**Household espresso machine with a steam wand**

**Who and why**
- People who make two to six espressos a day at home, some with milk, and want café-size accessories in a narrow machine.
- They brew first and steam afterwards, never both at once.
- Volume: 4,000 a year.

**What it must do**
- Be ready to brew within 10 minutes, and to steam within 3 minutes of the last espresso.
- Brew at 9 bar. A technician can set the limit from 8 to 11 bar without opening the housing.
- Let the user set the temperature, and read temperature and pressure.
- Carry at least 2 L of water in a tank that lifts out without dripping.
- Catch at least 0.4 L of waste water.
- Take cups 70 mm high under the spouts, and 2.5 kg of cups on top.
- Lock the filter holder with one hand, in at most a quarter turn and with at most 50 N at the handle.
- Steam milk in a jug held in front of the machine.

**Limits**
- Width 240 mm and height 420 mm.
- Depth 550 mm over everything, with the filter holder locked in, on a 600 mm worktop.
- Dry mass 15 kg, so that one person can move it.

**Must fit**
- Standard 58 mm tampers, baskets with a 70 mm rim, and the standard 73 x 57 x 8 mm group gasket.
- 230 V, 50 Hz, at most 1,500 W, through a detachable lead with a C13 connector.

**Environment and standards**
- Kitchen worktop. Water spilt from the tank or from wet cups must not reach live parts.
- IEC 60335-1 and 60335-2-15. Wetted parts must be fit for food contact.

---

**One boiler, heated twice**

The brief never asks for coffee and steam together, so I first ask whether one boiler is quick enough. Take 0.4 kg of water and about 4 kg of brass in boiler and group. From 20 to 95 °C they need some 240 kJ, which is 195 s with a 1,240 W element. From 95 °C to steam at 140 °C they need another 145 kJ, just under 2 minutes. Both leave time for losses.

Two boilers would save that wait. But two 94 mm flanges side by side take 188 of the 240 mm, which leaves the switches and the steam valve hardly any room beside them. The second shell also adds about 1.2 kg of brass. I choose one boiler. The price is that the user must pump cool water through it after steaming, before the next espresso. At 140 °C the first of it would flash into steam under the group, so the solenoid valve has its own relay, which the controller holds off above 100 °C, and the flush leaves by the wand. The valve draws only some 40 mA, so this relay must be one that switches such small loads.

The boiler could stand apart and feed the group through a pipe. A 60 g espresso carries only 250 J for each degree, though, while the group's 2.6 kg of brass takes about 1,000 J, so a cool group would chill every cup. I bolt the boiler straight onto the group body. Cold water enters low, and a standpipe takes hot water 6 mm below the roof.

At the pump's full 15 bar, the boiler's O-ring groove (88.8 mm outside) sees 9.3 kN. That is 2.3 kN for each of four M5 screws, or about 165 MPa. The 3.5 mm wall carries 17 MPa.

**Water behind, electrics below**

The group stands 66 mm behind the front, and the lower panel is set back 132 mm to make room for cups. Beside the boiler, the switches on the left reach 33 mm back and the steam valve with its fitting 71 mm on the right, so a tank there would displace one of them. I put the tank behind a partition: 200 x 107 x 145 mm, 2.75 L to the brim. The pump, relays and supply go underneath.

That puts water above mains parts, so spills need a path of their own. The tank stands in a plastic carrier that lines its bay and drains through a hose to the drip tray. The cup tray is a closed drawn pan, with sealing rings under its screws. Its rear lip hangs 5 mm into the carrier's funnel, so water from the seam beside the tank lid also ends in the drip tray. A sprung foot valve shuts the tank when it is lifted.

A rotary pump with its motor weighs kilograms; a vibration pump weighs 0.43 kg and reaches 15 bar. An expansion valve limits it. Its spring presses a rubber cone on a 4.5 mm orifice with 14.4 N; over 15.9 mm² that is 9 bar. One turn of the adjuster adds 1 mm, 2 N and 1.25 bar, and its head stops it at 12 bar. A plugged hole in the cup tray gives access from above.

**Holding the filter holder**

At 12 bar, over the whole 70 mm rim, the holder is pushed down with up to 4.6 kN. Two lugs carry this on ramps with a 16 mm lead. A 45 degree turn lifts the holder 2 mm: 1.2 mm of free travel, then 0.8 mm of squeeze in the 8 mm gasket. The ramps rise at about 4 degrees, so friction holds them. A three-way solenoid valve vents the group after each espresso; without it the holder could be opened under pressure.

**Steam**

The spindle lifts 2.25 mm in one and a half turns. Its PPSU cone closes on a brass seat, and below the valve the wand hangs on a ball held by a sprung PTFE seat. The nozzle ends 48 mm in front of the front panel, where a jug can reach it.

**A base that spans the feet**

The feet are 313 mm apart from front to rear. Machine, water and cups come to about 20 kg. Taken as one load in the middle, that would make a flat 2 mm stainless sheet sag 5 mm. I fold up side flanges and run them to the rear, 18.5 mm high behind the drip tray. The same load then gives 0.1 mm and about 40 MPa. The lower panel is notched to let them pass.

**Making 4,000 a year**

- Housing panels are 1 mm steel, or aluminium at the sides, laser cut, folded and powder coated, with pressed-in nuts. Base, group plate and grate are 2 mm stainless. Bends need an inside radius of one thickness, and holes stay clear of them.
- The drip tray, cup tray and basket are drawn, which asks for round corners and an even wall.
- Boiler, group body and ring are hot-forged brass, machined on their sealing faces. A drawn boiler shell would need welded bosses; the forging's 11 mm top takes the threads directly. Forging asks for draft, so the boiler tapers by 2 degrees.
- The filter holder is gravity die cast brass, with a core drawn from its mouth.
- Valve parts are turned from bar. The bores of steam valve, expansion valve and drop tube get 20 degree lead-ins, so that O-rings slide in uncut.
- The tank and its carrier are injection moulded in polypropylene, flame retardant for the carrier. Knob and handle are moulded bakelite, for cool hands.

I buy the pump, solenoid valve, heater, thermal cutout, temperature probe, gauge, switches, lamps, relays, 5 V supply, mains inlet, fittings and fasteners. The brew and steam buttons switch only 5 V; the power button alone carries mains.

**Putting it together**

The base comes first, with feet, relays, supply and pump. The tray surround follows, then the lower panel with gauge and display, and the splash guard. The group plate goes on with the tank's socket and carrier, then the brace. The boiler is built up on the group body at the bench and bolted down with the ring. The front panel brings the buttons and steam valve; the wand follows, then the partition with the expansion valve. After pipes, hoses and most wires comes a pressure test, before the rear and side panels close the housing. Cup tray, tank, lid, drip tray and filter holder finish it.

**Against the brief**

- Width: met, 210 mm over the housing and under 220 mm with the wand parked forward. Height: met, 381 mm.
- Depth: met, 484 mm from the handle's cap to the rear screw heads, which leaves 66 mm for the lead's connector.
- Dry mass: not shown yet. I estimate 14.5 kg against 15, though my own budget of 12.9 kg is well exceeded. Boiler and group alone hold about 4 kg of brass. With steel side panels the machine would come to 15.7 kg, so they are aluminium, still 1 mm thick: 0.6 kg instead of 1.8, but they will dent sooner. The 0.5 kg in hand must cover any error in the estimate, so the first machine must be weighed.
- Heating and steaming times: to be tested; the sums above leave out losses.
- Pressure: met by calculation, 9 bar, adjustable from below 7 to 12 bar.
- Temperature and pressure: two keys and a display set and show the first, and a 0 to 16 bar gauge shows the second. Accuracy is to be tested. The controller board is drawn with its two key switches only: its digits, connector and circuit must still be designed and added.
- Tank: met, 2.75 L. Lifting it out needs about 160 mm above, and room for the hand, so under a low cupboard the machine must be drawn forward. Drip-free lifting is to be tested: the shut valve's pin clears the worktop by only 1.5 mm, less when the floor sags. The sag under a full tank must be worked out first; if it uses up that gap, the pin and the tank's spigot round it must be shorter and the socket's floor higher.
- Waste water: met, 0.53 L.
- Cup height: met, 74 mm. Cups on top: the tray is laid out for 30 N; to be tested.
- Locking: 45 degrees, met. I expect about 40 N at the handle; to be tested. The squeeze is only a tenth of the gasket's height, which leaves little in hand for wear at this angle.
- Jug in front: met, with the nozzle's end 48 mm in front of the panel and about 95 mm above the worktop.
- Accessories: met for tampers, the standard gasket and baskets with a 70 mm rim, up to about 33 mm deep and just under 60 mm wide outside. My own, with its 58.4 mm bore, is 22 mm deep and narrows toward the foot. A bowl drawn close round it would take others only to about 24 mm, and no straight-sided ones, so the filter holder's bowl is nearly straight and 9 mm deeper than that, for some 35 g more brass. The spout's legs stop 4 mm short of a half circle, or a 70 mm cup would scrape under them.
- Power: met, 1,240 + 48 + 9 + 3 = 1,300 W, through a C14 inlet.
- Spills, electrical safety and food contact: to be tested. The carrier's drain narrows to 2.5 mm, so a sudden large spill will stand in the bay for a while. The bay takes 0.23 L under the tank and 0.12 L round it at once, and the drain passes about 3 ml a second. That makes some 0.5 L in a minute, against the 0.41 L (15% of the tank) that IEC 60335-1 pours into a full tank in that time. The boiler is bare brass, and its migration into the water must be measured.

Two more weak spots are mine. The basket's 0.5 mm floor will probably take a lasting dish of 1.3 to 1.7 mm, with at least 11.5 mm free under it. That stays open: before release the floor must be drawn with a dish from the start, or in thicker sheet. And a hard 1 Nm on the steam knob may mark the plastic cone; the pressure on it when hot must be worked out, and its life needs a test.

design.py (build123d, millimetres) builds the pieces and their assembly, and ends with product, the parts list, where each made piece names the folder of its shop programs. Part 1 of 4:

FILE: design.py
"""Single boiler espresso machine. y = 0 is the face of the front panel."""

from math import atan, cos, degrees, radians, sin, tan

from build123d import *


UP, DOWN, FRONT, BACK, LEFT, RIGHT = (0, 0, 1), (0, 0, -1), (0, -1, 0), (0, 1, 0), (-1, 0, 0), (1, 0, 0)
ABOVE, BELOW = (Align.CENTER, Align.CENTER, Align.MIN), (Align.CENTER, Align.CENTER, Align.MAX)

# Body
WIDTH, HEIGHT = 210, 381
DEPTH = 362
SHEET, PLATE = 1, 2  # panels; base, group plate, grate and brackets
INSIDE = WIDTH / 2 - SHEET - 0.2  # half the width of what stands between the side panels
CORNER = 20  # chamfer of the front corners
FOOT_H, FOOT_X = 10, 84
FLOOR = FOOT_H + PLATE
BASE_X, SILL, RAIL, RAIL_X = 99, 28.5, 36.5, 85  # half width, top of the front strip, top and inner edge of the tray's rails
NOTCH_PLAY = 0.7  # round the base's side flanges, where they pass the lower panel
DECK = 221  # top of the group plate
SOFFIT = DECK - PLATE
RECESS = 132  # face of the lower panel
WALL_Y = 244  # partition
CUP_Z = 371  # underside of the cup tray
CUP_X, CUP_FRONT, CUP_BACK, CUP_R, DIE_R, PLUG_D = 98, 14, 237, 16, 4, 16  # its drawn pan
DRIP_Y, DRIP_Z, DRIP_X, DRIP_R = WALL_Y + 1.5, 365, 99, 2  # its rear lip hangs into the tank carrier's funnel
LEDGE_X, LEDGE_Y, STUD_Z = 80, 46, 360  # inner edge of the ledges under it, middle of the front ones; the studs of the side panels
FLANGE = 20
BRACE_X, BRACE_Y, BRACE_Z = 85, 112, 195
SURROUND_X, SURROUND_Z = 103.5, 29.5
TRAY_X, GRATE_TOP, TRAY_BACK, TRAY_R = 96.7, 62.5, 127.3, 4
TRAY_TOP = GRATE_TOP - PLATE
SLOTS, SLOT_PITCH, SLOT_W, SLOT_FROM, SLOT_TO, FINGER_D = 14, 12, 9, 8, 112, 12
GUARD_X, GUARD_Y, GUARD_TOP, GUARD_LIP = 89, 118, 70, 6
DRAIN_X, DRAIN_Z, DRAIN_NOTCH = 9, 65, 15.5

# Controls
BUTTON_X, LAMP_X, KNOB_X, CONTROL_Z, CONTROL_PITCH = -59.5, -40.5, 64, 301, 39.5
NAME_X, NAME_Z, NAME_W, NAME_H, RIVET_PITCH = 40, 246, 60, 21, 52
GAUGE_X, DISPLAY_X, METER_Z = -64, 60, 115.5
GAUGE_D, GAUGE_CASE, GAUGE_SWEEP = 66, 60, 270
DISPLAY_W, DISPLAY_H, DISPLAY_R, KEY_X, KEY_W = 72, 32, 7, 19.5, 6
WINDOW_Z, WINDOW_T, CLAMP_Z, CLAMP_W, KEY_FOOT, COVER_Z = 1, 2, -30, 44, 4, -20
BOARD_W, BOARD_H, BOARD_T, BOARD_R, BOARD_Z, BOARD_SCREW_X, BOARD_HOLE = 70, 30, 1.6, 2, -7.6, 29, 3.2
PLUG_Y, PLUG_WAYS, PLUG_PITCH = -11, 11, 2  # the board's connector

# Threads: major diameter, pitch, tap drill. G sizes are ISO 228 pipe threads.
M3, M4, M5, M6, M10 = (3, 0.5, 2.5), (4, 0.7, 3.3), (5, 0.8, 4.2), (6, 1, 5), (10, 1.5, 8.5)
M8F, M12F, M14F, M16F, M20F = (8, 1, 7), (12, 1, 11), (14, 1, 13), (16, 1, 15), (20, 1, 19)
G1_8, G3_8 = (9.73, 0.907, 8.8), (16.66, 1.337, 15.5)
PORT_L, PORT_DRILL, WATERWAY = 8, 9.5, 4  # thread, drilling and bore of every G1/8 port
STUD_L, SEAL_T, TIP_SEAL_T = 7.5, 1, 0.8  # G1/8 studs; the flat seals as fitted
CLEAR, CLINCH, BOLT_CLEAR, ROD_CLEAR = 4.5, 5.4, 5.5, 10.5  # holes for M4, its clinch nut, M5 and M10
LEAD_IN, SEAT_ANGLE = 20, 59  # degrees a side: the mouth of every bore that an O-ring enters; the valves' seats

# Group and boiler; heights from the top of the group plate
GROUP_Y = 66
RING_D, RING_H, RING_BORE, LIP_BORE, RING_FLANGE = 88, 32, 82, 71, 3
SQUARE, SQUARE_R, BOLT_PITCH, DRAFT = 94, 12, 70, 3  # forged flanges
LOCK_ANGLE, LEAD, RAMP_Z, RAMP_END, SLOT_ANGLE = 45, 16, -24.7, 40, 38  # bayonet
ENTRY_LEAD, RING_KINK, LUG_KINK, MOUTH, LUG_CHAMFER = 60, -14, 9, 2.5, 1.2  # lead-ins of ring and lugs
LIP_TOP = RAMP_Z + LEAD * RAMP_END / 360
BODY_TOP, BODY_FLAT, BODY_NOSE, NOSE_D, RECESS_D, SPIGOT_D, PASSAGE_Z = 25, 46.5, -16, 52, 72, 81.6, 15
GASKET_OD, GASKET_ID, GASKET_H, GASKET_TOP = 73, 57, 8, -10  # standard 58 mm group gasket; its groove grips its outside, tighter when hot, and leaves it room to bulge inward
SEAL_R, SEAL_W, SEAL_DEPTH = 42.8, 3.2, 1.9  # groove of the boiler's O-ring
CHANNEL_R, CHANNEL_W, CHANNEL_DEPTH, RISER_D = 19, 7, 1.5, 6
PORT_CIRCLE, FEED_X, FEED_Y, SOLENOID_PITCH = 29, 8, 17, 40
BOILER_BORE, BOILER_WALL, BOILER_H, BOILER_CAP, BOILER_FLANGE, BOILER_DRAFT = 80, 3.5, 99, 11, 7, 2  # 0.4 L
HEATER_HOLE, HEATER_RECESS, HEATER_RECESS_DEPTH, HEATER_FLANGE, HEATER_THREAD = 31, 36.2, 1.5, 4, 7.2  # the heater's flange shuts on an O-ring
HEATER_PITCH, CUTOUT_PITCH, CUTOUT_EAR = (26, 38), 24, 0.9  # screws fix the way that heater and cut-out point their tabs
SCREEN_THREAD, PAD_THREAD, CUTOUT_THREAD, INLET_D, LUG_TOP, GROOVE_W, NECK_THREAD = 9, 8, 6, 5, -1, 1.5, 15
PIPE_D, STANDPIPE_L, STANDPIPE_SEAT, STANDPIPE_FIT = 6, 88, 13, 5.93  # pressed into a reamed seat
BOSS_D, BOSS_H = 12, 7  # the seat's boss, inside the boiler
SHOWER_D, DIFFUSER_H, DIFFUSER_HOLES, THIN = 55, 5, 6, 0.5
PLENUM_R, PLENUM_W, PLENUM_DEPTH, FEED_D = 16, 19, 1, 3
SIEVE_D, SIEVE_PITCH = 0.36, 1.75

# Portafilter; heights from its rim
RIM_Z, BOWL_D, BOWL_FOOT, BOWL_H, BOWL_BORE = -17.7, 68, 66, 38, 61.2
LUG_D, LUG_W, CLIP_Z, CLIP_GROOVE, CLIP_WIRE = 81.4, 25, -5, 63.6, 1
CLIP_SQUEEZE, CLIP_BEND = 0.25, 21
BASKET_BORE, BASKET_RIM, BASKET_H, BASKET_FOOT, BASKET_R = 58.4, 70, 22, 50, 3  # standard 58 mm double basket
NECK_D, NECK_Z, NECK_END, HUB_D, HUB_Z = 20, -27, 54, 24, -44
SPOUT_R, SPOUT_W, SPOUT_T, SPOUT_Z, GUTTER, GUTTER_R = 24, 10, 11, -26.5, 5, 10
SPOUT_STUD, SPOUT_END, SPOUT_BORE, SPOUT_CROSS, CROSS_Z, GUTTER_ARC = 8.5, -22.5, 8, 4.5, -6, (-10, 45)  # the legs stop short of a half circle, to clear a 70 mm cup
SPOUT_HUB, SPOUT_HUB_L, FERRULE_D, FERRULE_SEAT = 20, 11, 30, 4
FERRULE_L, HANDLE_L, HANDLE_D, CAP_D, CAP_H, CAP_SPIGOT, CAP_THREAD = 16, 112, 33, 20, 3.5, 18, 14
CAP_SHANK, HANDLE_SEAT = 14, HANDLE_L - CAP_SPIGOT - 1

# Steam valve; lengths from the back of the front panel
KNOB_D, KNOB_H, KNOB_LOBES, KNOB_GAP, KNOB_SCREW_Z = 30, 30, 6, 3, 20
KNOB_HUB, KNOB_HOLE, KNOB_NUT_Y, NUT_AF, NUT_H = 15, 4.2, -8, 7, 3.2  # the set screw runs in an ISO 4032 M4 nut, trapped in the hub
VALVE_AF, VALVE_L, VALVE_NOSE, VALVE_BORE, VALVE_SEAT, VALVE_OUT = 25, 52, 10, 7.5, -36, -30
VALVE_THREAD, VALVE_ORIFICE, GLAND_AF, GLAND_TOP, GLAND_DEPTH = 18, 3, 18, 15, 12
SPINDLE_D, SPINDLE_FLAT, SPINDLE_END, SPINDLE_RINGS, STEAM_TURN = 6, 5, 28, (-21, -16.5), 540
SPINDLE_TIP, SPINDLE_LAND, COLLAR_FOOT, FLAT_L, RING_GROOVE, SPINDLE_ROOT = -35, -23.5, -5.5, 11, 2, 5
COLLAR_TOP = SHEET + GLAND_DEPTH - M10[1] * STEAM_TURN / 360
VALVE_SEAT_D, SHANK_D, SHANK_L = 5.4, 5.5, 4  # rim of the seat; the spindle's cup, which the tip fills to its floor
CONE_D = SHANK_D + 0.04  # pressed in
WAND_X, BALL_DROP, BALL_D, BALL_NECK, WAND_NUT_Z = 70, 65.5, 12, 12, -12
DROP_AF, DROP_END, DROP_BORE, DROP_SOCKET = 16, BALL_DROP - 3, 5, 23
WAND_NUT_AF, WAND_NUT_TOP, WAND_NUT_THREAD, BALL_SPIGOT, BALL_NECK_D = 20, 5, 10, 8, 8
CONE_ANGLE, CONE_FOOT, CONE_TOP, FLARE_D, CROWN_Z, WAND_TILT = 20, -0.4, 2.5, 14, 1, 18
BALL_SEAT_Z, SEAT_TOP, SEAT_R, SEAT_RING, SEAT_ROOT = -12.5, -3.5, 5.85, -9, 9.5  # the PTFE has room to grow when hot
WAND_D, WAND_WALL, WAND_R, WAND_SWING = 10, 1.5, 16, 22
WAND_DROP, WAND_REACH, WAND_RISE, WAND_END, WAND_LEAN = 62, 69, 21, 69, 13
GRIP_D, GRIP_BORE, GRIP_RIBS, TIP_L, TIP_D, TIP_NECK, TIP_R = 14, WAND_D - 0.6, 6, 22, 14, 11, 3.5
TIP_STUD, TIP_BORE, TIP_FLOOR, JET_D, JET_L, WAND_THREAD = 10, 4.5, 19, 1.5, 6, 12

# Water supply
RELIEF_X, RELIEF_Y, RELIEF_Z = -55.5, 217, 353
RELIEF_AF, RELIEF_L, RELIEF_SEAT, RELIEF_OUT, RELIEF_RETURN = 25, 70, -46, -54, -42.5
RELIEF_NECK, RELIEF_THREAD, RELIEF_BORE, RELIEF_SPRING, RELIEF_ORIFICE, RELIEF_SEAT_D = 6, 13, 10, 20, 4.5, 4.9
POPPET_Z, POPPET_D, POPPET_L, POPPET_LIFT, POPPET_STEM_D = -44.6, 7.2, 7, 4, 5.8
POPPET_STEM, ADJUSTER_Z = RELIEF_SPRING - POPPET_LIFT, POPPET_Z + POPPET_L + RELIEF_SPRING
POCKET_D, POCKET_DEPTH, UNDERCUT_D, UNDERCUT_W, SEAT_D, SEAT_T = 5.1, 2, 6, 1.1, 7, 2.5  # the poppet's rubber cone, and the pocket that keeps it
ADJUSTER_D, ADJUSTER_LAND, ADJUSTER_RING, ADJUSTER_ROOT, SCREW_SLOT, BARB_HOLE, BARB_THREAD = 14, 14, 3, 7.5, 2, 8.3, 6.5
ADJUSTER_TURN = 900  # then its head meets the neck, at 12 bar
ADJUSTER_HEAD = RELIEF_NECK + M12F[1] * ADJUSTER_TURN / 360 - ADJUSTER_Z
ADJUSTER_L = ADJUSTER_HEAD + 3
TANK_W, TANK_L, TANK_R, TANK_WALL, TANK_FOOT, TANK_Y = 200, 107, 18, 2, 12, 302.5
TANK_H = HEIGHT - SHEET - DECK - TANK_WALL - TANK_FOOT
BAR_D, BAR_L, BAR_Z, BAR_THREAD, BAR_CLEAR = 8, 102.7, TANK_H - 6, 8, 3.4  # the tank is lifted by it
CARRIER_W, CARRIER_L, CARRIER_H, CARRIER_R, CARRIER_DRAFT = 2 * INSIDE, 114.6, 149, 22, 1.5  # guides the spigot into its socket
FUNNEL_REACH, FUNNEL_H, FUNNEL_R = 5, 12, 4  # the carrier's mouth reaches forward over the partition
CARRIER_HOLE, CARRIER_SEAL_T, SPILL_L, SPILL_PORT = 20.5, 1.2, 17, Pos(30, -40.5)
SOCKET_FLOOR, SOCKET_PORT, SOCKET_RING, SOCKET_MOUTH, TANK_SPIGOT, PIN_LIFT = 7.5, -13, 11.7, 15, 12, 2
SOCKET_NECK, SOCKET_FOOT, SOCKET_BORE, SOCKET_GROOVE, SOCKET_GROOVE_W, WELL_D, WELL_FLOOR = 15.5, -19, 12.3, 15.3, 2.5, 6, -16
WASHER_D, WASHER_T, WASHER_BORE, OUTLET_D, SPIGOT_L, PIN_HEAD = 10, 2, 2.7, 5.6, 8, 3
PIN_FOOT = SOCKET_FLOOR - PLATE - TANK_WALL - TANK_FOOT  # from the tank's underside; when shut, the pin stays 1.5 above the soles of the tank's feet
PUMP_Y, PUMP_Z, MOUNT_X, MOUNT_PITCH, MOUNT_FOOT, MOUNT_BORE, SPACER_D, SPACER_L = 270, 48, 27, 28, 5.5, 15.2, 8, 5
RELAY_PITCH, SUPPLY_PITCH, MAINS_W, MAINS_H = 47.6, 52, 27.5, 32


def facing(point, way):
    """A place at point whose z axis points that way."""
    return Location(Plane(point, x_dir=BACK if way[0] and not way[2] and not way[1] else Vector(RIGHT).project_to_plane(Plane((0, 0, 0), z_dir=way)), z_dir=way))


def pair(x, y, z, way):
    return [facing((side * x, y, z), way) for side in (-1, 1)]


def spot(place, x=0, y=0, z=0):
    return (place * Pos(x, y, z)).position


def sealed(port):
    """The place of a fitting that stands on its sealing ring."""
    return port * Pos(0, 0, SEAL_T)


def flat_of(across, angle, z):
    """A place on the flat of a hexagon that looks along angle."""
    return Rot(0, 0, angle) * facing((across / 2, 0, z), RIGHT)


# Places of the units
GROUP = Pos(0, GROUP_Y, DECK)
BOILER = GROUP * Pos(0, 0, BODY_TOP)
BOILER_TOP = BOILER * Pos(0, 0, BOILER_H)
BOLTS = GridLocations(BOLT_PITCH, BOLT_PITCH, 2, 2).locations
INLET_PORT = facing((-BODY_FLAT, 0, PASSAGE_Z), LEFT)
SOLENOID_PAD = facing((0, BODY_FLAT, PASSAGE_Z), BACK)
STEAM_PORT, PROBE_PORT, CUTOUT_PORT = Pos(PORT_CIRCLE, 0), Pos(-PORT_CIRCLE, 0), Pos(0, PORT_CIRCLE)
BOSS = CUTOUT_PORT * Pos(0, 0, BODY_TOP + BOSS_H)
HEATER, CUTOUT, PROBE = BOILER_TOP, BOILER_TOP * CUTOUT_PORT, sealed(BOILER_TOP * PROBE_PORT)
HEATER_BOLTS, CUTOUT_BOLTS = GridLocations(*HEATER_PITCH, 2, 2).locations, pair(CUTOUT_PITCH / 2, 0, 0, UP)
SOLENOID = GROUP * SOLENOID_PAD
PORTAFILTER = GROUP * Pos(0, 0, RIM_Z)
NECK = facing((0, -NECK_END, NECK_Z), FRONT)
HANDLE = PORTAFILTER * NECK * Pos(0, 0, FERRULE_L)
BUTTONS = [facing((BUTTON_X, 0, CONTROL_Z + k * CONTROL_PITCH), FRONT) for k in (1, 0, -1)]  # brew, steam, power
LAMPS = [place * Pos(LAMP_X - BUTTON_X, 0) for place in BUTTONS]
NAME = facing((NAME_X, 0, NAME_Z), FRONT)
RIVETS = pair(RIVET_PITCH / 2, 0, SHEET, UP)
GAUGE = facing((GAUGE_X, RECESS, METER_Z), FRONT)
DISPLAY = facing((DISPLAY_X, RECESS, METER_Z), FRONT)
KEYS = [DISPLAY * Pos(side * KEY_X, 0, BOARD_Z + BOARD_T) * Rot(0, 0, 90) for side in (-1, 1)]
VALVE_TURN = degrees(atan((WAND_X - KNOB_X) / (BALL_DROP + SEAL_T + VALVE_AF / 2)))
VALVE = facing((KNOB_X, SHEET, CONTROL_Z), FRONT) * Rot(0, 0, VALVE_TURN)
VALVE_INLET, VALVE_OUTLET = facing((0, 0, -VALVE_L), DOWN), flat_of(VALVE_AF, -90, VALVE_OUT)
KNOB_SCREW = facing((0, -KNOB_D / 2, KNOB_SCREW_Z), FRONT)
DROP = sealed(VALVE * VALVE_OUTLET)
BALL = DROP * Pos(0, 0, BALL_DROP)
WAND = Pos(BALL.position) * Rot(0, 0, WAND_SWING - 90)
RELIEF, PLUG = Pos(RELIEF_X, RELIEF_Y, RELIEF_Z), Pos(RELIEF_X, RELIEF_Y, CUP_Z + SHEET)
RELIEF_PORTS = [facing((0, 0, -RELIEF_L), DOWN), flat_of(RELIEF_AF, -90, RELIEF_OUT)]
RETURN_PORT = flat_of(RELIEF_AF, -30, RELIEF_RETURN)
SOCKET, CARRIER = Pos(0, TANK_Y, SOFFIT), Pos(0, TANK_Y, DECK)
SOCKET_PORTS = [flat_of(RELIEF_AF, angle, SOCKET_PORT) for angle in (-90, -30)]  # return, suction
TANK = CARRIER * Pos(0, 0, TANK_WALL + TANK_FOOT)
BAR_SCREWS = [facing((0, way[1] * (TANK_L / 2 - 0.05), BAR_Z), way) for way in (FRONT, BACK)]
PUMP = facing((0, PUMP_Y, PUMP_Z), LEFT)
MOUNTS = [Pos(0, PUMP_Y, FLOOR) * Rot(0, 0, angle) * Pos(MOUNT_X, 0) for angle in (0, 180)]
MOUNT_HOLES = [Pos(16, side * MOUNT_PITCH / 2, MOUNT_FOOT) for side in (-1, 1)]
SPACERS = [mount * hole * Pos(0, 0, -MOUNT_FOOT) for mount in MOUNTS for hole in MOUNT_HOLES]
RELAYS = [Pos(60, 207, FLOOR) * Rot(0, 0, -90), Pos(45, 325, FLOOR) * Rot(0, 0, 180), Pos(11, 207, FLOOR) * Rot(0, 0, -90)]  # heater; pump; solenoid
SUPPLY = Pos(-30, 200, FLOOR) * Rot(0, 0, -90)
MAINS = facing((-45, DEPTH - SHEET, 70), BACK) * Rot(0, 0, 180)
DRAINS = pair(DRAIN_X, RECESS, DRAIN_Z, BACK)  # from the solenoid valve, from the tank carrier
GROMMETS = [Pos(-82, y, DECK) for y in (170, 202)]  # signal leads, mains leads
FEET = [*pair(FOOT_X, 22, FOOT_H, UP), *pair(FOOT_X, DEPTH - 27, FOOT_H, UP)]

# Each sheet round the mains parts has an earth stud of its own; the cup tray and the brace are earthed through their screws. Places of the tags
EARTHS = {"Base-1": Pos(-15, 320, FLOOR) * Rot(0, 0, 180), "Rear panel-1": facing((-80, DEPTH - 2 * SHEET, 90), FRONT) * Rot(0, 0, -90),
          "Lower panel-1": Pos(-85, RECESS + 12, FLOOR + SHEET) * Rot(0, 0, 90), "Group plate-1": Pos(-85, 285, SOFFIT) * Rot(180, 0, 90),
          "Partition-1": Pos(-20, WALL_Y - 9, DECK + SHEET) * Rot(0, 0, 180), "Front panel-1": Pos(-15, 10, DECK + SHEET) * Rot(0, 0, 180),
          **{panel: Pos(x, 60, DECK + SHEET) * Rot(0, 0, 90) for panel, x in (("Left side-1", -94), ("Right side-1", 94))}}
EARTH_STUDS = [place * Pos(0, 0, -PLATE if panel in ("Base-1", "Group plate-1") else -SHEET) for panel, place in EARTHS.items()]

# M4 screws, by the face under the head; all end in clinch nuts
FOOT_SCREWS = [place * Pos(0, 0, -2.8) * Rot(180, 0, 0) for place in FEET]
UNIT_SCREWS = [*(relay * p for relay in RELAYS for p in pair(RELAY_PITCH / 2, 0, 3, UP)), *(SUPPLY * p for p in pair(SUPPLY_PITCH / 2, 0, 3, UP))]
SURROUND_SCREWS = pair(65, 23, FOOT_H, DOWN)
SILL_SCREWS = pair(60, RECESS + 11, FOOT_H, DOWN)
LINTEL_SCREWS = pair(40, RECESS + 11, DECK, UP)
REAR_SCREWS = [*pair(60, DEPTH - SHEET, FLOOR + 13, BACK), *pair(60, DEPTH - SHEET, SOFFIT - 13, BACK)]
WALL_SCREWS = pair(80, WALL_Y - 9, SOFFIT, DOWN)
BRACE_SCREWS = pair(95, BRACE_Y + 10, SOFFIT - PLATE, DOWN)
SIDE_SCREWS = [*pair(86, 170, FOOT_H - SHEET, DOWN), *pair(86, 300, FOOT_H - SHEET, DOWN)]
GUARD_SCREWS = pair(80, RECESS - 2 * SHEET, 49, FRONT)
STAY_SCREWS = [facing((0, RECESS - PLATE, BRACE_Z + 13), FRONT)]
FRONT_SCREWS = [*pair(61, 10, SOFFIT, DOWN), *pair(48, 10, SOFFIT, DOWN)]
EAVE_SCREWS = [*pair(94, 33, SOFFIT, DOWN), *pair(94, 98, SOFFIT, DOWN)]
EDGE_SCREWS = [*pair(96, DEPTH, 60, BACK), *pair(96, DEPTH, 350, BACK)]
TOP_SCREWS = [*pair(88, LEDGE_Y, CUP_Z + SHEET + SEAL_T, UP), *pair(88, RELIEF_Y, CUP_Z + SHEET + SEAL_T, UP)]  # on sealing rings

# Flush studs in the side panels reach through the front panel's wings and the partition's
SIDE_STUDS = [facing((side * WIDTH / 2, y, STUD_Z), (-side, 0, 0)) for y in (LEDGE_Y, RELIEF_Y) for side in (-1, 1)]
SIDE_NUTS = [place * Pos(0, 0, WIDTH / 2 - INSIDE + SHEET) for place in SIDE_STUDS]


def behind(screws, stack):
    return [place * Pos(0, 0, -stack) * Rot(180, 0, 0) for place in screws]

NUTS = {"Base-1": behind(FOOT_SCREWS, 4.8) + behind(UNIT_SCREWS, 5) + behind(SIDE_SCREWS + REAR_SCREWS[:2], 3), "Tray surround-1": behind(SURROUND_SCREWS, 3),
        "Group plate-1": behind(REAR_SCREWS[2:], 3) + behind(BRACE_SCREWS, 4), "Lower panel-1": behind(SILL_SCREWS + LINTEL_SCREWS + GUARD_SCREWS + STAY_SCREWS, 3),
        "Front panel-1": behind(FRONT_SCREWS, 3) + behind(TOP_SCREWS[:2], 3), "Partition-1": behind(WALL_SCREWS, 3) + behind(TOP_SCREWS[2:], 3),
        "Left side-1": behind(EAVE_SCREWS[::2], 3), "Right side-1": behind(EAVE_SCREWS[1::2], 3), "Rear panel-1": behind(EDGE_SCREWS, 2)}
SCREWS = {"sill": SILL_SCREWS + SURROUND_SCREWS, "lintel": LINTEL_SCREWS, "rear": REAR_SCREWS, "wall": WALL_SCREWS, "brace": BRACE_SCREWS + STAY_SCREWS,
          "guard": GUARD_SCREWS, "front": FRONT_SCREWS, "side": SIDE_SCREWS + EAVE_SCREWS + EDGE_SCREWS, "top": TOP_SCREWS}
MOUNT_SCREWS = behind(SPACERS, PLATE)  # these end in lock nuts

# Fittings, and the corner points of pipes and hoses
ELBOWS = [sealed(BOILER_TOP * STEAM_PORT * Rot(0, 0, 90)), sealed(GROUP * INLET_PORT)]
UNIONS = [sealed(VALVE * VALVE_INLET), sealed(RELIEF * RELIEF_PORTS[1]), sealed(RELIEF * RELIEF_PORTS[0])]
CHECK_VALVE, CHECK_L = sealed(PUMP * Pos(0, 0, 66)), 18
TEE = sealed(CHECK_VALVE * Pos(0, 0, CHECK_L) * Rot(0, 0, -90))  # after the non-return valve, so the gauge follows the boiler
FITTINGS = {"Tee-1": TEE, "Elbow-1": ELBOWS[0], "Elbow-2": ELBOWS[1], **{f"Union-{k}": place for k, place in enumerate(UNIONS, 1)},
            "Non-return valve-1": CHECK_VALVE, "Drop tube-1": DROP}
BARBS = [sealed(RELIEF * RETURN_PORT), *(sealed(SOCKET * port) for port in SOCKET_PORTS)]
TAILS = [*(place * Pos(0, 0, 4) for place in BARBS), PUMP * Pos(0, 0, -38) * Rot(180, 0, 0), SOLENOID * Pos(0, 0, 50), DRAINS[0] * Pos(0, 0, 6),
         CARRIER * SPILL_PORT * facing((0, 0, 14 - SPILL_L), DOWN), DRAINS[1] * Pos(0, 0, 6)]
STEAM_BEND, GAUGE_BEND, TUBE_BEND, HOSE_BEND, CAPILLARY_D = 18, 12, 30, 15, 2


def plumb(point, z):
    return Vector(point.X, point.Y, z)


STEAM_RUN = [spot(ELBOWS[0], 12, 0, 8), spot(ELBOWS[0], 59, 0, 8), spot(UNIONS[0], z=71), spot(UNIONS[0], z=7)]
FEED_RUN = [spot(UNIONS[1], z=7), spot(UNIONS[1], z=50), spot(ELBOWS[1], 60, 0, 8), spot(ELBOWS[1], 12, 0, 8)]
PUMP_RUN = [spot(TEE, 12, 0, 8), spot(TEE, 70, 0, 8), spot(UNIONS[2], z=105), spot(UNIONS[2], z=7)]
RETURN_RUN = [spot(TAILS[0]), spot(TAILS[0], z=81), plumb(spot(TAILS[0], z=81), 185), spot(TAILS[1], z=45), spot(TAILS[1])]
SUCTION_RUN = [spot(TAILS[2]), spot(TAILS[2], z=50), spot(TAILS[3], z=49), spot(TAILS[3])]
DRAIN_RUN = [spot(TAILS[4]), spot(TAILS[4], z=42), plumb(spot(TAILS[4], z=42), 150), spot(TAILS[5], z=35), spot(TAILS[5])]
SPILL_RUN = [spot(TAILS[6]), spot(TAILS[6], z=50), spot(TAILS[7], z=35), spot(TAILS[7])]
HOSE_GROMMETS = [Pos(plumb(run[2], DECK)) for run in (PUMP_RUN, RETURN_RUN, DRAIN_RUN)]
COIL = [spot(TEE, 0, -60, 8) + (k, dy, dz) for k, (dy, dz) in enumerate([(0, 0), (0, 50), (30, 50), (30, 20), (0, 20), (0, 50), (30, 50), (30, 20), (0, 20)])]
GAUGE_RUN = [spot(TEE, 0, -8, 8), *COIL, spot(GAUGE, z=RECESS - COIL[0].Y), spot(GAUGE, z=-38)]
WAND_RUN = [Vector(0, 0, -BALL_NECK), Vector(0, 0, -WAND_DROP)]
WAND_RUN += [WAND_RUN[1] + Vector(cos(radians(WAND_RISE)), 0, sin(radians(WAND_RISE))) * WAND_REACH]
WAND_WAY = Vector(sin(radians(WAND_LEAN)), 0, -cos(radians(WAND_LEAN)))
WAND_RUN += [WAND_RUN[2] + WAND_WAY * WAND_END]
TIP = WAND * facing(WAND_RUN[3], tuple(WAND_WAY)) * Pos(0, 0, TIP_SEAL_T)
GRIP_ANGLE = 90 + WAND_RISE - WAND_LEAN
GRIP = Location(Plane(WAND_RUN[2] + WAND_WAY * WAND_R * tan(radians(GRIP_ANGLE / 2)), x_dir=Vector(BACK).cross(WAND_WAY), z_dir=WAND_WAY))
CLIP_CORNERS = [Vector(BASKET_BORE / 2 + THIN + CLIP_WIRE / 2 - CLIP_SQUEEZE, 0).rotate(Axis.Z, 60 * k) / cos(radians(30)) for k in range(6)]
CLIP_RUN = [CLIP_CORNERS[0] * 0.75 + CLIP_CORNERS[1] * 0.25, *CLIP_CORNERS[1:], CLIP_CORNERS[0] * 0.75 + CLIP_CORNERS[5] * 0.25]


# Features that several pieces share

def outline(points):
    """A closed face through (x, y) or (x, y, fillet radius) points."""
    with BuildSketch() as sketch:
        Polygon(*[p[:2] for p in points], align=None)
        for x, y, radius in (p for p in points if len(p) == 3):
            fillet(sketch.vertices().sort_by_distance((x, y, 0))[0], radius)
    return sketch.sketch


def turned(*points):
    """The (radius, z) outline revolved about z."""
    with BuildPart() as part:
        with BuildSketch(Plane.XZ):
            add(outline(points))
        revolve(axis=Axis.Z)
    return part.part


def hexagon(across, z0, z1):
    with BuildPart() as part:
        with BuildSketch(Plane.XY.offset(z0)):
            RegularPolygon(across / 2, 6, major_radius=False)
        extrude(amount=z1 - z0)
    return part.part


def slab(width, length, radius, z0, z1, draft=0):
    """A rounded block that has its size at z0 and narrows toward z1 by the draft."""
    with BuildPart() as part:
        with BuildSketch(Plane.XY.offset(z0)):
            RectangleRounded(width, length, radius)
        extrude(amount=abs(z1 - z0), dir=UP if z1 > z0 else DOWN, taper=draft)
    return part.part


def block(x0, x1, y0, y1, z0, z1):
    return Solid.make_box(x1 - x0, y1 - y0, z1 - z0, Plane((x0, y0, z0)))


def rod(d, z0, z1):
    return Solid.make_cylinder(d / 2, z1 - z0, Plane.XY.offset(z0))


def washer(bore, d, t):
    return turned((bore / 2, 0), (d / 2, 0), (d / 2, t), (bore / 2, t))


def folded(axis, points, start, end, t=SHEET):
    """Sheet whose middle follows points, bent to an inside radius of t, from start to end along axis."""
    with BuildPart() as part:
        with BuildSketch({"x": Plane.YZ.offset(start), "y": Plane.XZ.offset(-end), "z": Plane.XY.offset(start)}[axis]):
            with BuildLine():
                FilletPolyline(*points, radius=1.5 * t)
            trace(line_width=t)
        extrude(amount=end - start, dir={"x": RIGHT, "y": FRONT, "z": UP}[axis])
    return part.part


def tube(points, d, wall, radius):
    """Tube, or wire if it has no wall, bent round the corner points."""
    with BuildPart() as part:
        with BuildLine() as path:
            FilletPolyline(*points, radius=radius)
        with BuildSketch(Plane(points[0], z_dir=points[1] - points[0])):
            Circle(d / 2)
            if wall:
                Circle(d / 2 - wall, mode=Mode.SUBTRACT)
        sweep(path=path.line)
    return part.part


def slope(angle, lead=LEAD, kink=0):
    """The bayonet's rise from 0 degrees; a steeper lead-in leaves it at the kink."""
    return (LEAD * kink + lead * (angle - kink)) / 360


def ramp(z, height, start, end, lead=LEAD, kink=0):
    """A helical band, up or down by height from the slope that is at z at 0 degrees."""
    middle = (RING_BORE + LIP_BORE) / 4
    with BuildPart() as part:
        with BuildSketch(Plane.XZ):
            with Locations((middle, height / 2)):
                Rectangle(14, abs(height))
        sweep(path=Edge.make_helix(lead, lead * (end - start) / 360, middle), is_frenet=True)
    return Pos(0, 0, z + slope(start, lead, kink)) * Rot(0, 0, start) * part.part


def funnel(wide, narrow, z, angle=LEAD_IN):
    """Outline points of a cone that narrows downward from z."""
    return [(wide / 2, z), (narrow / 2, z - (wide - narrow) / 2 / tan(radians(angle)))]


def countersink(points):
    add(turned((0, points[0][1]), *points, (0, points[-1][1])), mode=Mode.SUBTRACT)


def drill(d, depth, *places):
    with Locations(*places):
        Cylinder(d / 2, depth, align=BELOW, mode=Mode.SUBTRACT)


def clinch_holes(panel):
    drill(CLINCH, PLATE, *NUTS[panel])
    if panel in EARTHS:
        drill(M4[0], PLATE, EARTHS[panel])


def tap(size, length, depth, *places):
    drill(size[0], length, *places)
    drill(size[2], depth, *places)


def stud(size, z0, z1):
    """Outline points of a male thread from its shoulder at z0 to its end at z1, with relief and chamfer."""
    d, pitch, _ = size
    way, root = (1 if z1 > z0 else -1), d / 2 - 0.7 * pitch
    return [(root, z0), (root, z0 + way * 1.5 * pitch), (d / 2, z0 + way * 1.5 * pitch), (d / 2, z1 - way * 0.7 * pitch), (root, z1)]


# Body

def make_base():
    side, flat = BASE_X - PLATE / 2, BASE_X - 2 * PLATE
    low, top, back = FLOOR - PLATE / 2, RAIL - PLATE / 2, DEPTH - 2 * SHEET - PLATE / 2
    with BuildPart() as base:
        add(folded("x", [(3, SILL), (3, low), (back, low), (back, FLOOR + 22)], -flat, flat, PLATE))
        add(folded("y", [(-RAIL_X, top), (-side, top), (-side, low), (side, low), (side, top), (RAIL_X, top)], 6.5, back - 3.5, PLATE))
        with BuildSketch(Plane.YZ):  # behind the tray's rails the flanges run on lower, and carry the housing from foot to foot
            add(outline([(RECESS - 3, RAIL), (RECESS - 3, SILL, PLATE), (back - 3, SILL), (back - 3, RAIL)]))
        extrude(amount=BASE_X, both=True, mode=Mode.SUBTRACT)
        add(block(0.3 - side + PLATE / 2, side - PLATE / 2 - 0.3, 2, 4, FLOOR + PLATE, SILL))  # the strip closes the corners
        add(Pos(0, 80) * slab(120, 70, 10, FOOT_H, FLOOR), mode=Mode.SUBTRACT)  # what misses the tray drains here
        drill(CLEAR, 2, *SILL_SCREWS, *SURROUND_SCREWS, *MOUNT_SCREWS)
        clinch_holes("Base-1")
    return base.part


def make_lower_panel():
    face, side = RECESS + SHEET / 2, INSIDE - SHEET / 2
    low, top, back = FLOOR + SHEET / 2, SOFFIT - SHEET / 2, RECESS + FLANGE
    with BuildPart() as panel:
        add(folded("x", [(back, low), (face, low), (face, top), (back, top)], 4 - BASE_X, BASE_X - 4))
        add(folded("z", [(-side, back), (-side, face), (side, face), (side, back)], FLOOR + 2 * SHEET, SOFFIT - 2 * SHEET))
        notch = block(BASE_X - 4, BASE_X + NOTCH_PLAY, RECESS, RECESS + SHEET, FLOOR, SILL + NOTCH_PLAY)  # for the base's side flanges
        add([notch, mirror(notch, about=Plane.YZ, mode=Mode.PRIVATE)], mode=Mode.SUBTRACT)
        clinch_holes("Lower panel-1")
        drill(GAUGE_CASE + 0.5, 2, GAUGE)
        drill(M6[0] + 0.5, 2, *[place * Pos(0, 0, SHEET) for place in DRAINS])
        add(DISPLAY * slab(DISPLAY_W - 5.4, DISPLAY_H - 5.4, DISPLAY_R - 2.7, -2, 1), mode=Mode.SUBTRACT)
    return panel.part


def make_group_plate():
    back, x = DEPTH - 2 * SHEET - PLATE / 2, INSIDE
    with BuildPart() as plate:
        with BuildSketch(Plane.XY.offset(SOFFIT)):
            add(outline([(-x, back - 3), (-x, CORNER - 1), (CORNER - 1 - x, 0), (x + 1 - CORNER, 0), (x, CORNER - 1), (x, back - 3)]))
        extrude(amount=PLATE)
        add(folded("x", [(back - 10, DECK - PLATE / 2), (back, DECK - PLATE / 2), (back, SOFFIT - 22)], -x, x, PLATE))
        drill(RING_D + 0.5, 2, GROUP)
        drill(BOLT_CLEAR, 2, *[GROUP * bolt for bolt in BOLTS])
        drill(25, 2, Pos(BALL.position.X, BALL.position.Y, DECK))
        drill(20, 2, *GROMMETS)
        drill(12, 2, *HOSE_GROMMETS, CARRIER * SPILL_PORT)
        drill(M20F[0] + 0.3, 2, SOCKET * Pos(0, 0, PLATE))
        drill(CLEAR, 2, *FRONT_SCREWS, *EAVE_SCREWS, *LINTEL_SCREWS, *WALL_SCREWS)
        clinch_holes("Group plate-1")
    return plate.part


def make_brace():
    side, low, top, back = BRACE_X - PLATE / 2, BRACE_Z + PLATE / 2, SOFFIT - PLATE / 2, RECESS - PLATE / 2
    with BuildPart() as brace:
        add(folded("y", [(-SURROUND_X, top), (-side, top), (-side, low), (side, low), (side, top), (SURROUND_X, top)], BRACE_Y, back - 3, PLATE))
        add(folded("x", [(BRACE_Y, low), (back, low), (back, BRACE_Z + 20)], -15, 15, PLATE))  # tab behind the group
        drill(CLEAR, 2, *BRACE_SCREWS, *STAY_SCREWS)
    return brace.part


def make_front_panel():
    side, face, fold = INSIDE - SHEET / 2, SHEET / 2, WIDTH / 2 - CORNER
    wing = side - fold + face
    with BuildPart() as panel:
        add(folded("z", [(0, face), (fold, face), (side, wing), (side, wing + 2.5)], DECK + 2, HEIGHT - 2))
        with Locations(Pos((fold + side) / 2, (face + wing) / 2, (DECK + HEIGHT) / 2) * Rot(0, 0, 45)):
            Box((side - fold) * 2 ** 0.5 - 2.5, SHEET, HEIGHT - DECK)  # the chamfered corner, at full height
        add(folded("x", [(18, DECK + face), (face, DECK + face), (face, HEIGHT - face), (8, HEIGHT - face)], 0, fold - 2))
        add(folded("y", [(side, DECK + 8), (side, CUP_Z - face), (LEDGE_X, CUP_Z - face)], LEDGE_Y - 9, LEDGE_Y + 9))  # carries the cup tray
        add(block(side - face, INSIDE, wing + 2, LEDGE_Y - 9, DECK + 8, CUP_Z - 2))
        mirror(about=Plane.YZ)
        drill(16.2, 2, *BUTTONS)
        drill(7.1, 2, *LAMPS)
        drill(BOLT_CLEAR, 2, *SIDE_NUTS[:2])
        drill(M14F[0] + 0.3, 2, VALVE * Pos(0, 0, SHEET))
        drill(2.3, 3, *[NAME * rivet for rivet in RIVETS])
        clinch_holes("Front panel-1")
    return panel.part


def make_right_side():
    x, low, back = (WIDTH - SHEET) / 2, FOOT_H - SHEET / 2, DEPTH - SHEET / 2
    with BuildPart() as side:
        with BuildSketch(Plane.YZ.offset(WIDTH / 2 - SHEET)):
            add(outline([(CORNER - 1, DECK + 2), (RECESS - 1, DECK + 2, 2), (RECESS - 1, FOOT_H + 1), (DEPTH - 2, FOOT_H + 1), (DEPTH - 2, HEIGHT), (CORNER - 1, HEIGHT, 1)]))
        extrude(amount=SHEET, dir=RIGHT)
        add(folded("z", [(x, back - 10), (x, back), (x - FLANGE, back)], FOOT_H + 1, HEIGHT))
        add(folded("y", [(x, low + 10), (x, low), (78, low)], RECESS - 1, 318))
        add(folded("y", [(x, DECK + 10), (x, DECK + SHEET / 2), (x - FLANGE + 1, DECK + SHEET / 2)], CORNER + 4, BRACE_Y - 4))
        drill(CLEAR, 2, *SIDE_SCREWS[1::2], *EDGE_SCREWS[1::2])
        drill(M4[0], 3, *SIDE_NUTS[1::2])
        clinch_holes("Right side-1")
    return side.part


def make_left_side():
    return mirror(make_right_side(), about=Plane.YZ)


def make_rear_panel():
    with BuildPart() as panel:
        add(block(0.8 - INSIDE, INSIDE - 0.8, DEPTH - 2 * SHEET, DEPTH - SHEET, FOOT_H + 1, HEIGHT))
        drill(CLEAR, 2, *REAR_SCREWS)
        clinch_holes("Rear panel-1")
        with BuildSketch(Plane(MAINS)):
            RectangleRounded(MAINS_W, MAINS_H, 1)  # cut-out of the fused C14 inlet
        with BuildSketch(Plane(facing((0, DEPTH - SHEET, 150), BACK))):
            with GridLocations(12, 0, 12, 1):
                SlotOverall(50, 4, rotation=90)  # vents
        extrude(amount=-SHEET, mode=Mode.SUBTRACT)
    return panel.part


def make_partition():
    face, side, low, shelf = WALL_Y + SHEET / 2, INSIDE - SHEET / 2, DECK + SHEET / 2, RELIEF_Z + SHEET / 2
    with BuildPart() as wall:
        add(folded("x", [(WALL_Y - 17, low), (face, low), (face, RELIEF_Z - 1)], 0, INSIDE - 2 * SHEET))
        add(folded("x", [(face, RELIEF_Z - 10), (face, shelf), (RELIEF_Y - 16, shelf)], 0, LEDGE_X - 4))  # carries the expansion valve
        add(folded("z", [(0, face), (side, face), (side, RELIEF_Y - 12)], RELIEF_Z - 35, RELIEF_Z - 1))
        add(folded("y", [(side, RELIEF_Z - 10), (side, CUP_Z - SHEET / 2), (LEDGE_X, CUP_Z - SHEET / 2)], RELIEF_Y - 12, RELIEF_Y + 12))  # and the cup tray
        mirror(about=Plane.YZ)
        clinch_holes("Partition-1")
        drill(BOLT_CLEAR, 2, *SIDE_NUTS[2:])
        drill(M16F[0] + 0.3, 2, RELIEF * Pos(0, 0, SHEET))
    return wall.part


def cup_form(inset):
    """All that lies above the cup tray's underside, less inset."""
    rim, lip = HEIGHT - SHEET + inset, DRIP_Y - SHEET + inset
    with BuildPart() as solid:
        add(Pos(0, (CUP_FRONT + CUP_BACK) / 2) * slab(2 * (CUP_X - inset), CUP_BACK - CUP_FRONT - 2 * inset, CUP_R - inset, CUP_Z + inset, rim))
        add(block(-CUP_X - 40, CUP_X + 40, CUP_FRONT - 40, CUP_BACK + 40, rim, HEIGHT + 15))
        fillet(solid.faces().filter_by(Axis.Z).sort_by(Axis.Z)[1].inner_wires()[0].edges(), DIE_R + inset)
        fillet(solid.edges().group_by(Axis.Z)[0], TRAY_R - inset)
        add(block(-CUP_X - 40, CUP_X + 40, lip, CUP_BACK + 40, DRIP_Z - 6 + inset, rim))
        fillet(solid.edges().sort_by_distance((0, lip, rim))[0], DRIP_R + inset)
    return solid.part

def make_cup_tray():
    """A closed pan of 0.39 L over the live parts; its rim fills the top of the housing, and its lip shuts off the tank's bay."""
    fold, bend = INSIDE - CORNER - 0.5, HEIGHT - SHEET - DRIP_R
    with BuildPart() as tray:
        with BuildSketch(Plane.XY.offset(DRIP_Z)):
            add(outline([(0, 8.2), (fold, 8.2), (fold, 1.2), (fold + 1.2, 1.2), (INSIDE, CORNER + 0.5), (INSIDE, DRIP_Y), (0, DRIP_Y)]))
            mirror(about=Plane.YZ)
        extrude(amount=HEIGHT - DRIP_Z, dir=UP)
        with BuildSketch(Plane.XZ.offset(-DRIP_Y)):
            add(outline([(DRIP_X, DRIP_Z), (INSIDE, DRIP_Z), (INSIDE, bend)]))  # the lip's ends lead the water inward
            mirror(about=Plane.YZ)
        extrude(amount=SHEET, dir=FRONT, mode=Mode.SUBTRACT)
        add(cup_form(0), mode=Mode.INTERSECT)
        add(cup_form(SHEET), mode=Mode.SUBTRACT)
        drill(CLEAR, 2, *TOP_SCREWS)
        drill(PLUG_D, SHEET, PLUG)  # the expansion valve is set through here
    return tray.part


def make_tank_lid():
    z, side, front, back, low = HEIGHT - SHEET / 2, INSIDE - 1.5, WALL_Y + 2.5, DEPTH - 3.5, HEIGHT - 10
    with BuildPart() as lid:
        add(folded("x", [(front, low), (front, z), (back, z), (back, low)], 1.5 - side, side - 1.5))
        add(folded("y", [(-side, low), (-side, z), (side, z), (side, low)], front + 1.5, back - 1.5))
        drill(20, 2, *pair(25, TANK_Y, HEIGHT, UP))  # finger holes, which also vent the tank
    return lid.part


def make_tray_surround():
    side, face, back, top = SURROUND_X - SHEET / 2, SHEET / 2, RECESS - SHEET / 2, GRATE_TOP - SHEET / 2
    lip, foot = RAIL - 0.7 - SHEET / 2, FLOOR + SHEET / 2
    with BuildPart() as surround:
        add(folded("z", [(0, face), (side, face), (side, back), (72, back)], SURROUND_Z, top - 2))
        add(folded("y", [(side, RAIL), (side, top - face), (TRAY_X + 0.9, top - face)], 3, RECESS - 3))
        add(block(TRAY_X + 0.9, side - 1.5, 0, SHEET, RAIL, top))
        add(block(-1, TRAY_X + 0.9, -1, 2, lip + face, top), mode=Mode.SUBTRACT)
        add(block(-1, RAIL_X + 0.3, -1, 2, lip - 1.5, top), mode=Mode.SUBTRACT)
        add(folded("x", [(face, SURROUND_Z), (face, lip), (12.5, lip)], 0, RAIL_X - 0.7))  # lip between the rails
        add(folded("x", [(10, lip), (14, lip), (14, foot), (31, foot)], 0, 76))  # leg, screwed to the base
        mirror(about=Plane.YZ)
        drill(CLEAR, 3, *GUARD_SCREWS)
        clinch_holes("Tray surround-1")
    return surround.part


def make_splash_guard():
    back, lip, top = RECESS - 1.5 * SHEET, GUARD_Y + SHEET / 2, GUARD_TOP - SHEET / 2
    with BuildPart() as guard:
        add(folded("x", [(back, RAIL + 4), (back, top), (lip, top), (lip, GUARD_TOP - GUARD_LIP)], -GUARD_X, GUARD_X))
        fillet(guard.edges().filter_by(Axis.Y).group_by(Axis.Y)[0].group_by(Axis.Z)[0], 3)
        drill(CLEAR, 2, *GUARD_SCREWS)
        add(block(-DRAIN_NOTCH, DRAIN_NOTCH, back - 2.5, back + 1, DRAIN_Z - 14, GUARD_TOP), mode=Mode.SUBTRACT)  # for the drains
    return guard.part


def pan(inset, top=TRAY_TOP - 0.1):
    """The drip tray's outside, less inset."""
    with BuildPart() as solid:
        add(Pos(0, TRAY_BACK / 2) * slab(2 * (TRAY_X - inset), TRAY_BACK - 2.8 - 2 * inset, 12 - inset, RAIL + inset, top))
        fillet(solid.edges().group_by(Axis.Z)[0], TRAY_R + SHEET - inset)
    return solid.part


def make_drip_tray():
    with BuildPart() as tray:
        add(pan(0))
        add(pan(SHEET), mode=Mode.SUBTRACT)
    return tray.part


def make_grate():
    z, back, hole_x = TRAY_TOP + PLATE / 2, TRAY_BACK + 0.2 + PLATE / 2, (SLOTS / 2 - 1) * SLOT_PITCH
    with BuildPart() as grate:
        add(folded("x", [(-1.2, RAIL), (-1.2, z), (back - 3, z)], -TRAY_X - 0.3, TRAY_X + 0.3, PLATE))
        fillet(grate.edges().filter_by(Axis.Y).group_by(Axis.Z)[0], 2)
        add([folded("x", [(back - 10, z), (back, z), (back, z - 10)], x, x + 50, PLATE) for x in (-70, 20)])  # hooks behind the tray
        for side in (-1, 1):  # tabs keep the tray in the middle
            add(Pos(side * TRAY_X, 0) * block(-7, 7, 43, 87, TRAY_TOP, GRATE_TOP), mode=Mode.SUBTRACT)
            add(folded("y", [(side * (TRAY_X - 10), z), (side * (TRAY_X - 2.7), z), (side * (TRAY_X - 2.7), z - 10)], 45, 85, PLATE))
        with BuildSketch(Plane.XY.offset(TRAY_TOP)):
            for k in range(SLOTS):
                start = SLOT_FROM + (32 if k >= SLOTS - 2 else 0)  # two slots stop short of the finger hole
                with Locations(((k - (SLOTS - 1) / 2) * SLOT_PITCH, (start + SLOT_TO) / 2)):
                    RectangleRounded(SLOT_W, SLOT_TO - start, 1)
            with Locations((hole_x, SLOT_FROM + 14)):
                Circle(FINGER_D / 2)
            with Locations((0, back)):
                RectangleRounded(30, 2 * (back - GUARD_Y), 3)  # under the drains
        extrude(amount=PLATE, mode=Mode.SUBTRACT)
    return grate.part


def make_nameplate():
    with BuildPart() as plate:
        add(slab(NAME_W, NAME_H, 1, 0, SHEET))
        drill(2.1, SHEET, *RIVETS)
    return plate.part


# Gauge clamp and display

def make_gauge_clamp():
    leg, back = GAUGE_CASE / 2 + 4, CLAMP_Z + PLATE / 2
    with BuildPart() as clamp:
        add(folded("x", [(-leg, -SHEET), (-leg, back), (leg, back), (leg, -SHEET)], -CLAMP_W / 2, CLAMP_W / 2, PLATE))
        drill(M12F[0] + 0.3, PLATE, Pos(0, 0, CLAMP_Z + PLATE))
    return clamp.part


def make_display_bezel():
    with BuildPart() as bezel:
        add(slab(DISPLAY_W, DISPLAY_H, DISPLAY_R, 0, 3, 2))
        fillet(bezel.edges().group_by(Axis.Z)[-1], 1)
        add(slab(DISPLAY_W - 6, DISPLAY_H - 6, DISPLAY_R - 3, 0, -2.5, 1))  # collar in the panel
        add(slab(DISPLAY_W - 9, DISPLAY_H - 9, DISPLAY_R - 4.5, -2.5, -0.5, 1), mode=Mode.SUBTRACT)
        add(slab(DISPLAY_W - 4, DISPLAY_H - 4, DISPLAY_R - 2, WINDOW_Z, WINDOW_Z + WINDOW_T), mode=Mode.SUBTRACT)
        add(slab(26, 13, 1, -1, 2), mode=Mode.SUBTRACT)  # the digits show here
        with Locations(*pair(KEY_X, 0, 0, UP)):
            add(slab(KEY_W + 1, KEY_W + 1, 1, -1, 2), mode=Mode.SUBTRACT)
        with Locations(*pair(BOARD_SCREW_X, 0, BOARD_Z + BOARD_T, UP)):
            Cone(3, 3.1, -BOARD_Z - BOARD_T, align=ABOVE)
        drill(2.3, 8, *pair(BOARD_SCREW_X, 0, 1, UP))
    return bezel.part


def make_display_window():
    with BuildPart() as window:
        add(slab(DISPLAY_W - 4.3, DISPLAY_H - 4.3, DISPLAY_R - 2.15, WINDOW_Z, WINDOW_Z + WINDOW_T))
        with Locations(*pair(KEY_X, 0, 0, UP)):
            add(slab(KEY_W + 0.6, KEY_W + 0.6, 1.3, WINDOW_Z, WINDOW_Z + WINDOW_T), mode=Mode.SUBTRACT)
    return window.part


def make_key():
    with BuildPart() as key:
        add(slab(KEY_W, KEY_W, 1, KEY_FOOT, 9.4, 0.5))
        fillet(key.edges().group_by(Axis.Z)[-1], 0.4)
        add(slab(KEY_W + 2, KEY_W + 2, 1, KEY_FOOT, KEY_FOOT + 1))  # keeps it behind the bezel
        drill(3.7, 7 - KEY_FOOT, Pos(0, 0, 7))  # sits over the 3.5 stem of the switch
    return key.part


def make_controller_board():
    with BuildPart() as board:
        add(slab(BOARD_W, BOARD_H, BOARD_R, 0, BOARD_T))
        drill(BOARD_HOLE, BOARD_T, *pair(BOARD_SCREW_X, 0, BOARD_T, UP))
    return board.part


def make_display_cover():
    with BuildPart() as cover:
        add(slab(BOARD_W + 7, BOARD_H + 7, 5, -SHEET, COVER_Z, 1))
        add(slab(BOARD_W + 3, BOARD_H + 3, 3, -SHEET, COVER_Z + 2, 1), mode=Mode.SUBTRACT)
        with Locations(*pair(BOARD_SCREW_X, 0, 0, UP)):
            add(turned((0, BOARD_Z), (4.7, BOARD_Z), (4.9, COVER_Z + 1), (0, COVER_Z + 1)))
            add(turned((0, 0), (1.6, 0), (1.6, BOARD_Z - 2), (3.1, BOARD_Z - 2), (3.3, COVER_Z), (0, COVER_Z)), mode=Mode.SUBTRACT)
        add(Pos(0, PLUG_Y) * slab(PLUG_WAYS * PLUG_PITCH + 4, 6, 2, COVER_Z, COVER_Z + 3), mode=Mode.SUBTRACT)
    return cover.part


# Group and boiler

def make_group_ring():
    r, slot = RING_D / 2, (RING_BORE + LIP_BORE) / 4 - 0.25
    with BuildPart() as lip:
        add(turned((LIP_BORE / 2, MOUTH - RING_H), (LIP_BORE / 2 + MOUTH, -RING_H), (r - 2, -RING_H), (r - 2, LIP_TOP), (LIP_BORE / 2, LIP_TOP)))
        with PolarLocations(0, 2):
            add(ramp(RAMP_Z, 5, -LOCK_ANGLE, RAMP_END + 10), mode=Mode.SUBTRACT)
            add(ramp(RAMP_Z, 5, RING_KINK - 15, RING_KINK + 5, ENTRY_LEAD, RING_KINK), mode=Mode.SUBTRACT)
        with BuildSketch(Plane.XY.offset(-RING_H)):
            for middle in (-LOCK_ANGLE, 180 - LOCK_ANGLE):
                SlotArc(Edge.make_circle(slot, start_angle=middle - SLOT_ANGLE / 2, end_angle=middle + SLOT_ANGLE / 2), RING_BORE - 2 * slot - 0.04)
        extrude(amount=RING_H, dir=UP, mode=Mode.SUBTRACT)
    with BuildPart() as ring:
        add(slab(SQUARE, SQUARE, SQUARE_R, 0, RING_FLANGE))
        add(turned((0, 0), (r, 0), (r, -RING_H, 1.5), (0, -RING_H)))
        drill(RING_BORE, RING_H + RING_FLANGE, Pos(0, 0, RING_FLANGE))
        add(lip.part)
        drill(BOLT_CLEAR, RING_FLANGE, *[bolt * Pos(0, 0, RING_FLANGE) for bolt in BOLTS])
    return ring.part


def groove(radius, width, z0, z1):
    return turned((radius - width / 2, z0), (radius + width / 2, z0), (radius + width / 2, z1), (radius - width / 2, z1))

def make_group_body():
    top, nose = Pos(0, 0, BODY_TOP), facing((0, 0, BODY_NOSE), DOWN)
    with BuildPart() as body:
        add(slab(SQUARE + 2, SQUARE + 2, SQUARE_R + 1, RING_FLANGE, BODY_TOP, DRAFT))
        add(block(-BODY_FLAT, SQUARE, -SQUARE, BODY_FLAT, 0, BODY_TOP), mode=Mode.INTERSECT)  # flats for the inlet and the solenoid
        add([rod(SPIGOT_D, BODY_NOSE, RING_FLANGE), BOSS * rod(BOSS_D, -BOSS_H, 0)])
        add(groove((RECESS_D + NOSE_D) / 4, (RECESS_D - NOSE_D) / 2, BODY_NOSE, GASKET_TOP), mode=Mode.SUBTRACT)
        add(groove(CHANNEL_R, CHANNEL_W, BODY_NOSE, BODY_NOSE + CHANNEL_DEPTH), mode=Mode.SUBTRACT)
        add(groove(SEAL_R, SEAL_W, BODY_TOP - SEAL_DEPTH, BODY_TOP), mode=Mode.SUBTRACT)
        drill(M5[0], BODY_TOP, *[top * bolt for bolt in BOLTS])
        tap(M5, SCREEN_THREAD, SCREEN_THREAD + 3, nose)
        tap(G1_8, PORT_L, PORT_DRILL, INLET_PORT)  # cold water in
        drill(WATERWAY, BODY_FLAT - PORT_CIRCLE, INLET_PORT)
        drill(INLET_D, BODY_TOP - PASSAGE_Z + 3, top * PROBE_PORT)
        drill(STANDPIPE_FIT, STANDPIPE_SEAT + 0.5, BOSS)  # standpipe to solenoid
        drill(WATERWAY, BODY_TOP - PASSAGE_Z + 2, top * CUTOUT_PORT)
        drill(FEED_D, BODY_FLAT - PORT_CIRCLE, SOLENOID_PAD)
        drill(FEED_D, BODY_FLAT - FEED_Y, SOLENOID_PAD * Pos(FEED_X, 0))  # solenoid to diffuser
        drill(RISER_D, PASSAGE_Z - BODY_NOSE + 2, facing((FEED_X, FEED_Y, BODY_NOSE), DOWN))  # wide enough for a deburring tool
        tap(M4, PAD_THREAD, PAD_THREAD + 2, *[SOLENOID_PAD * p for p in pair(SOLENOID_PITCH / 2, 0, 0, UP)])
    return body.part
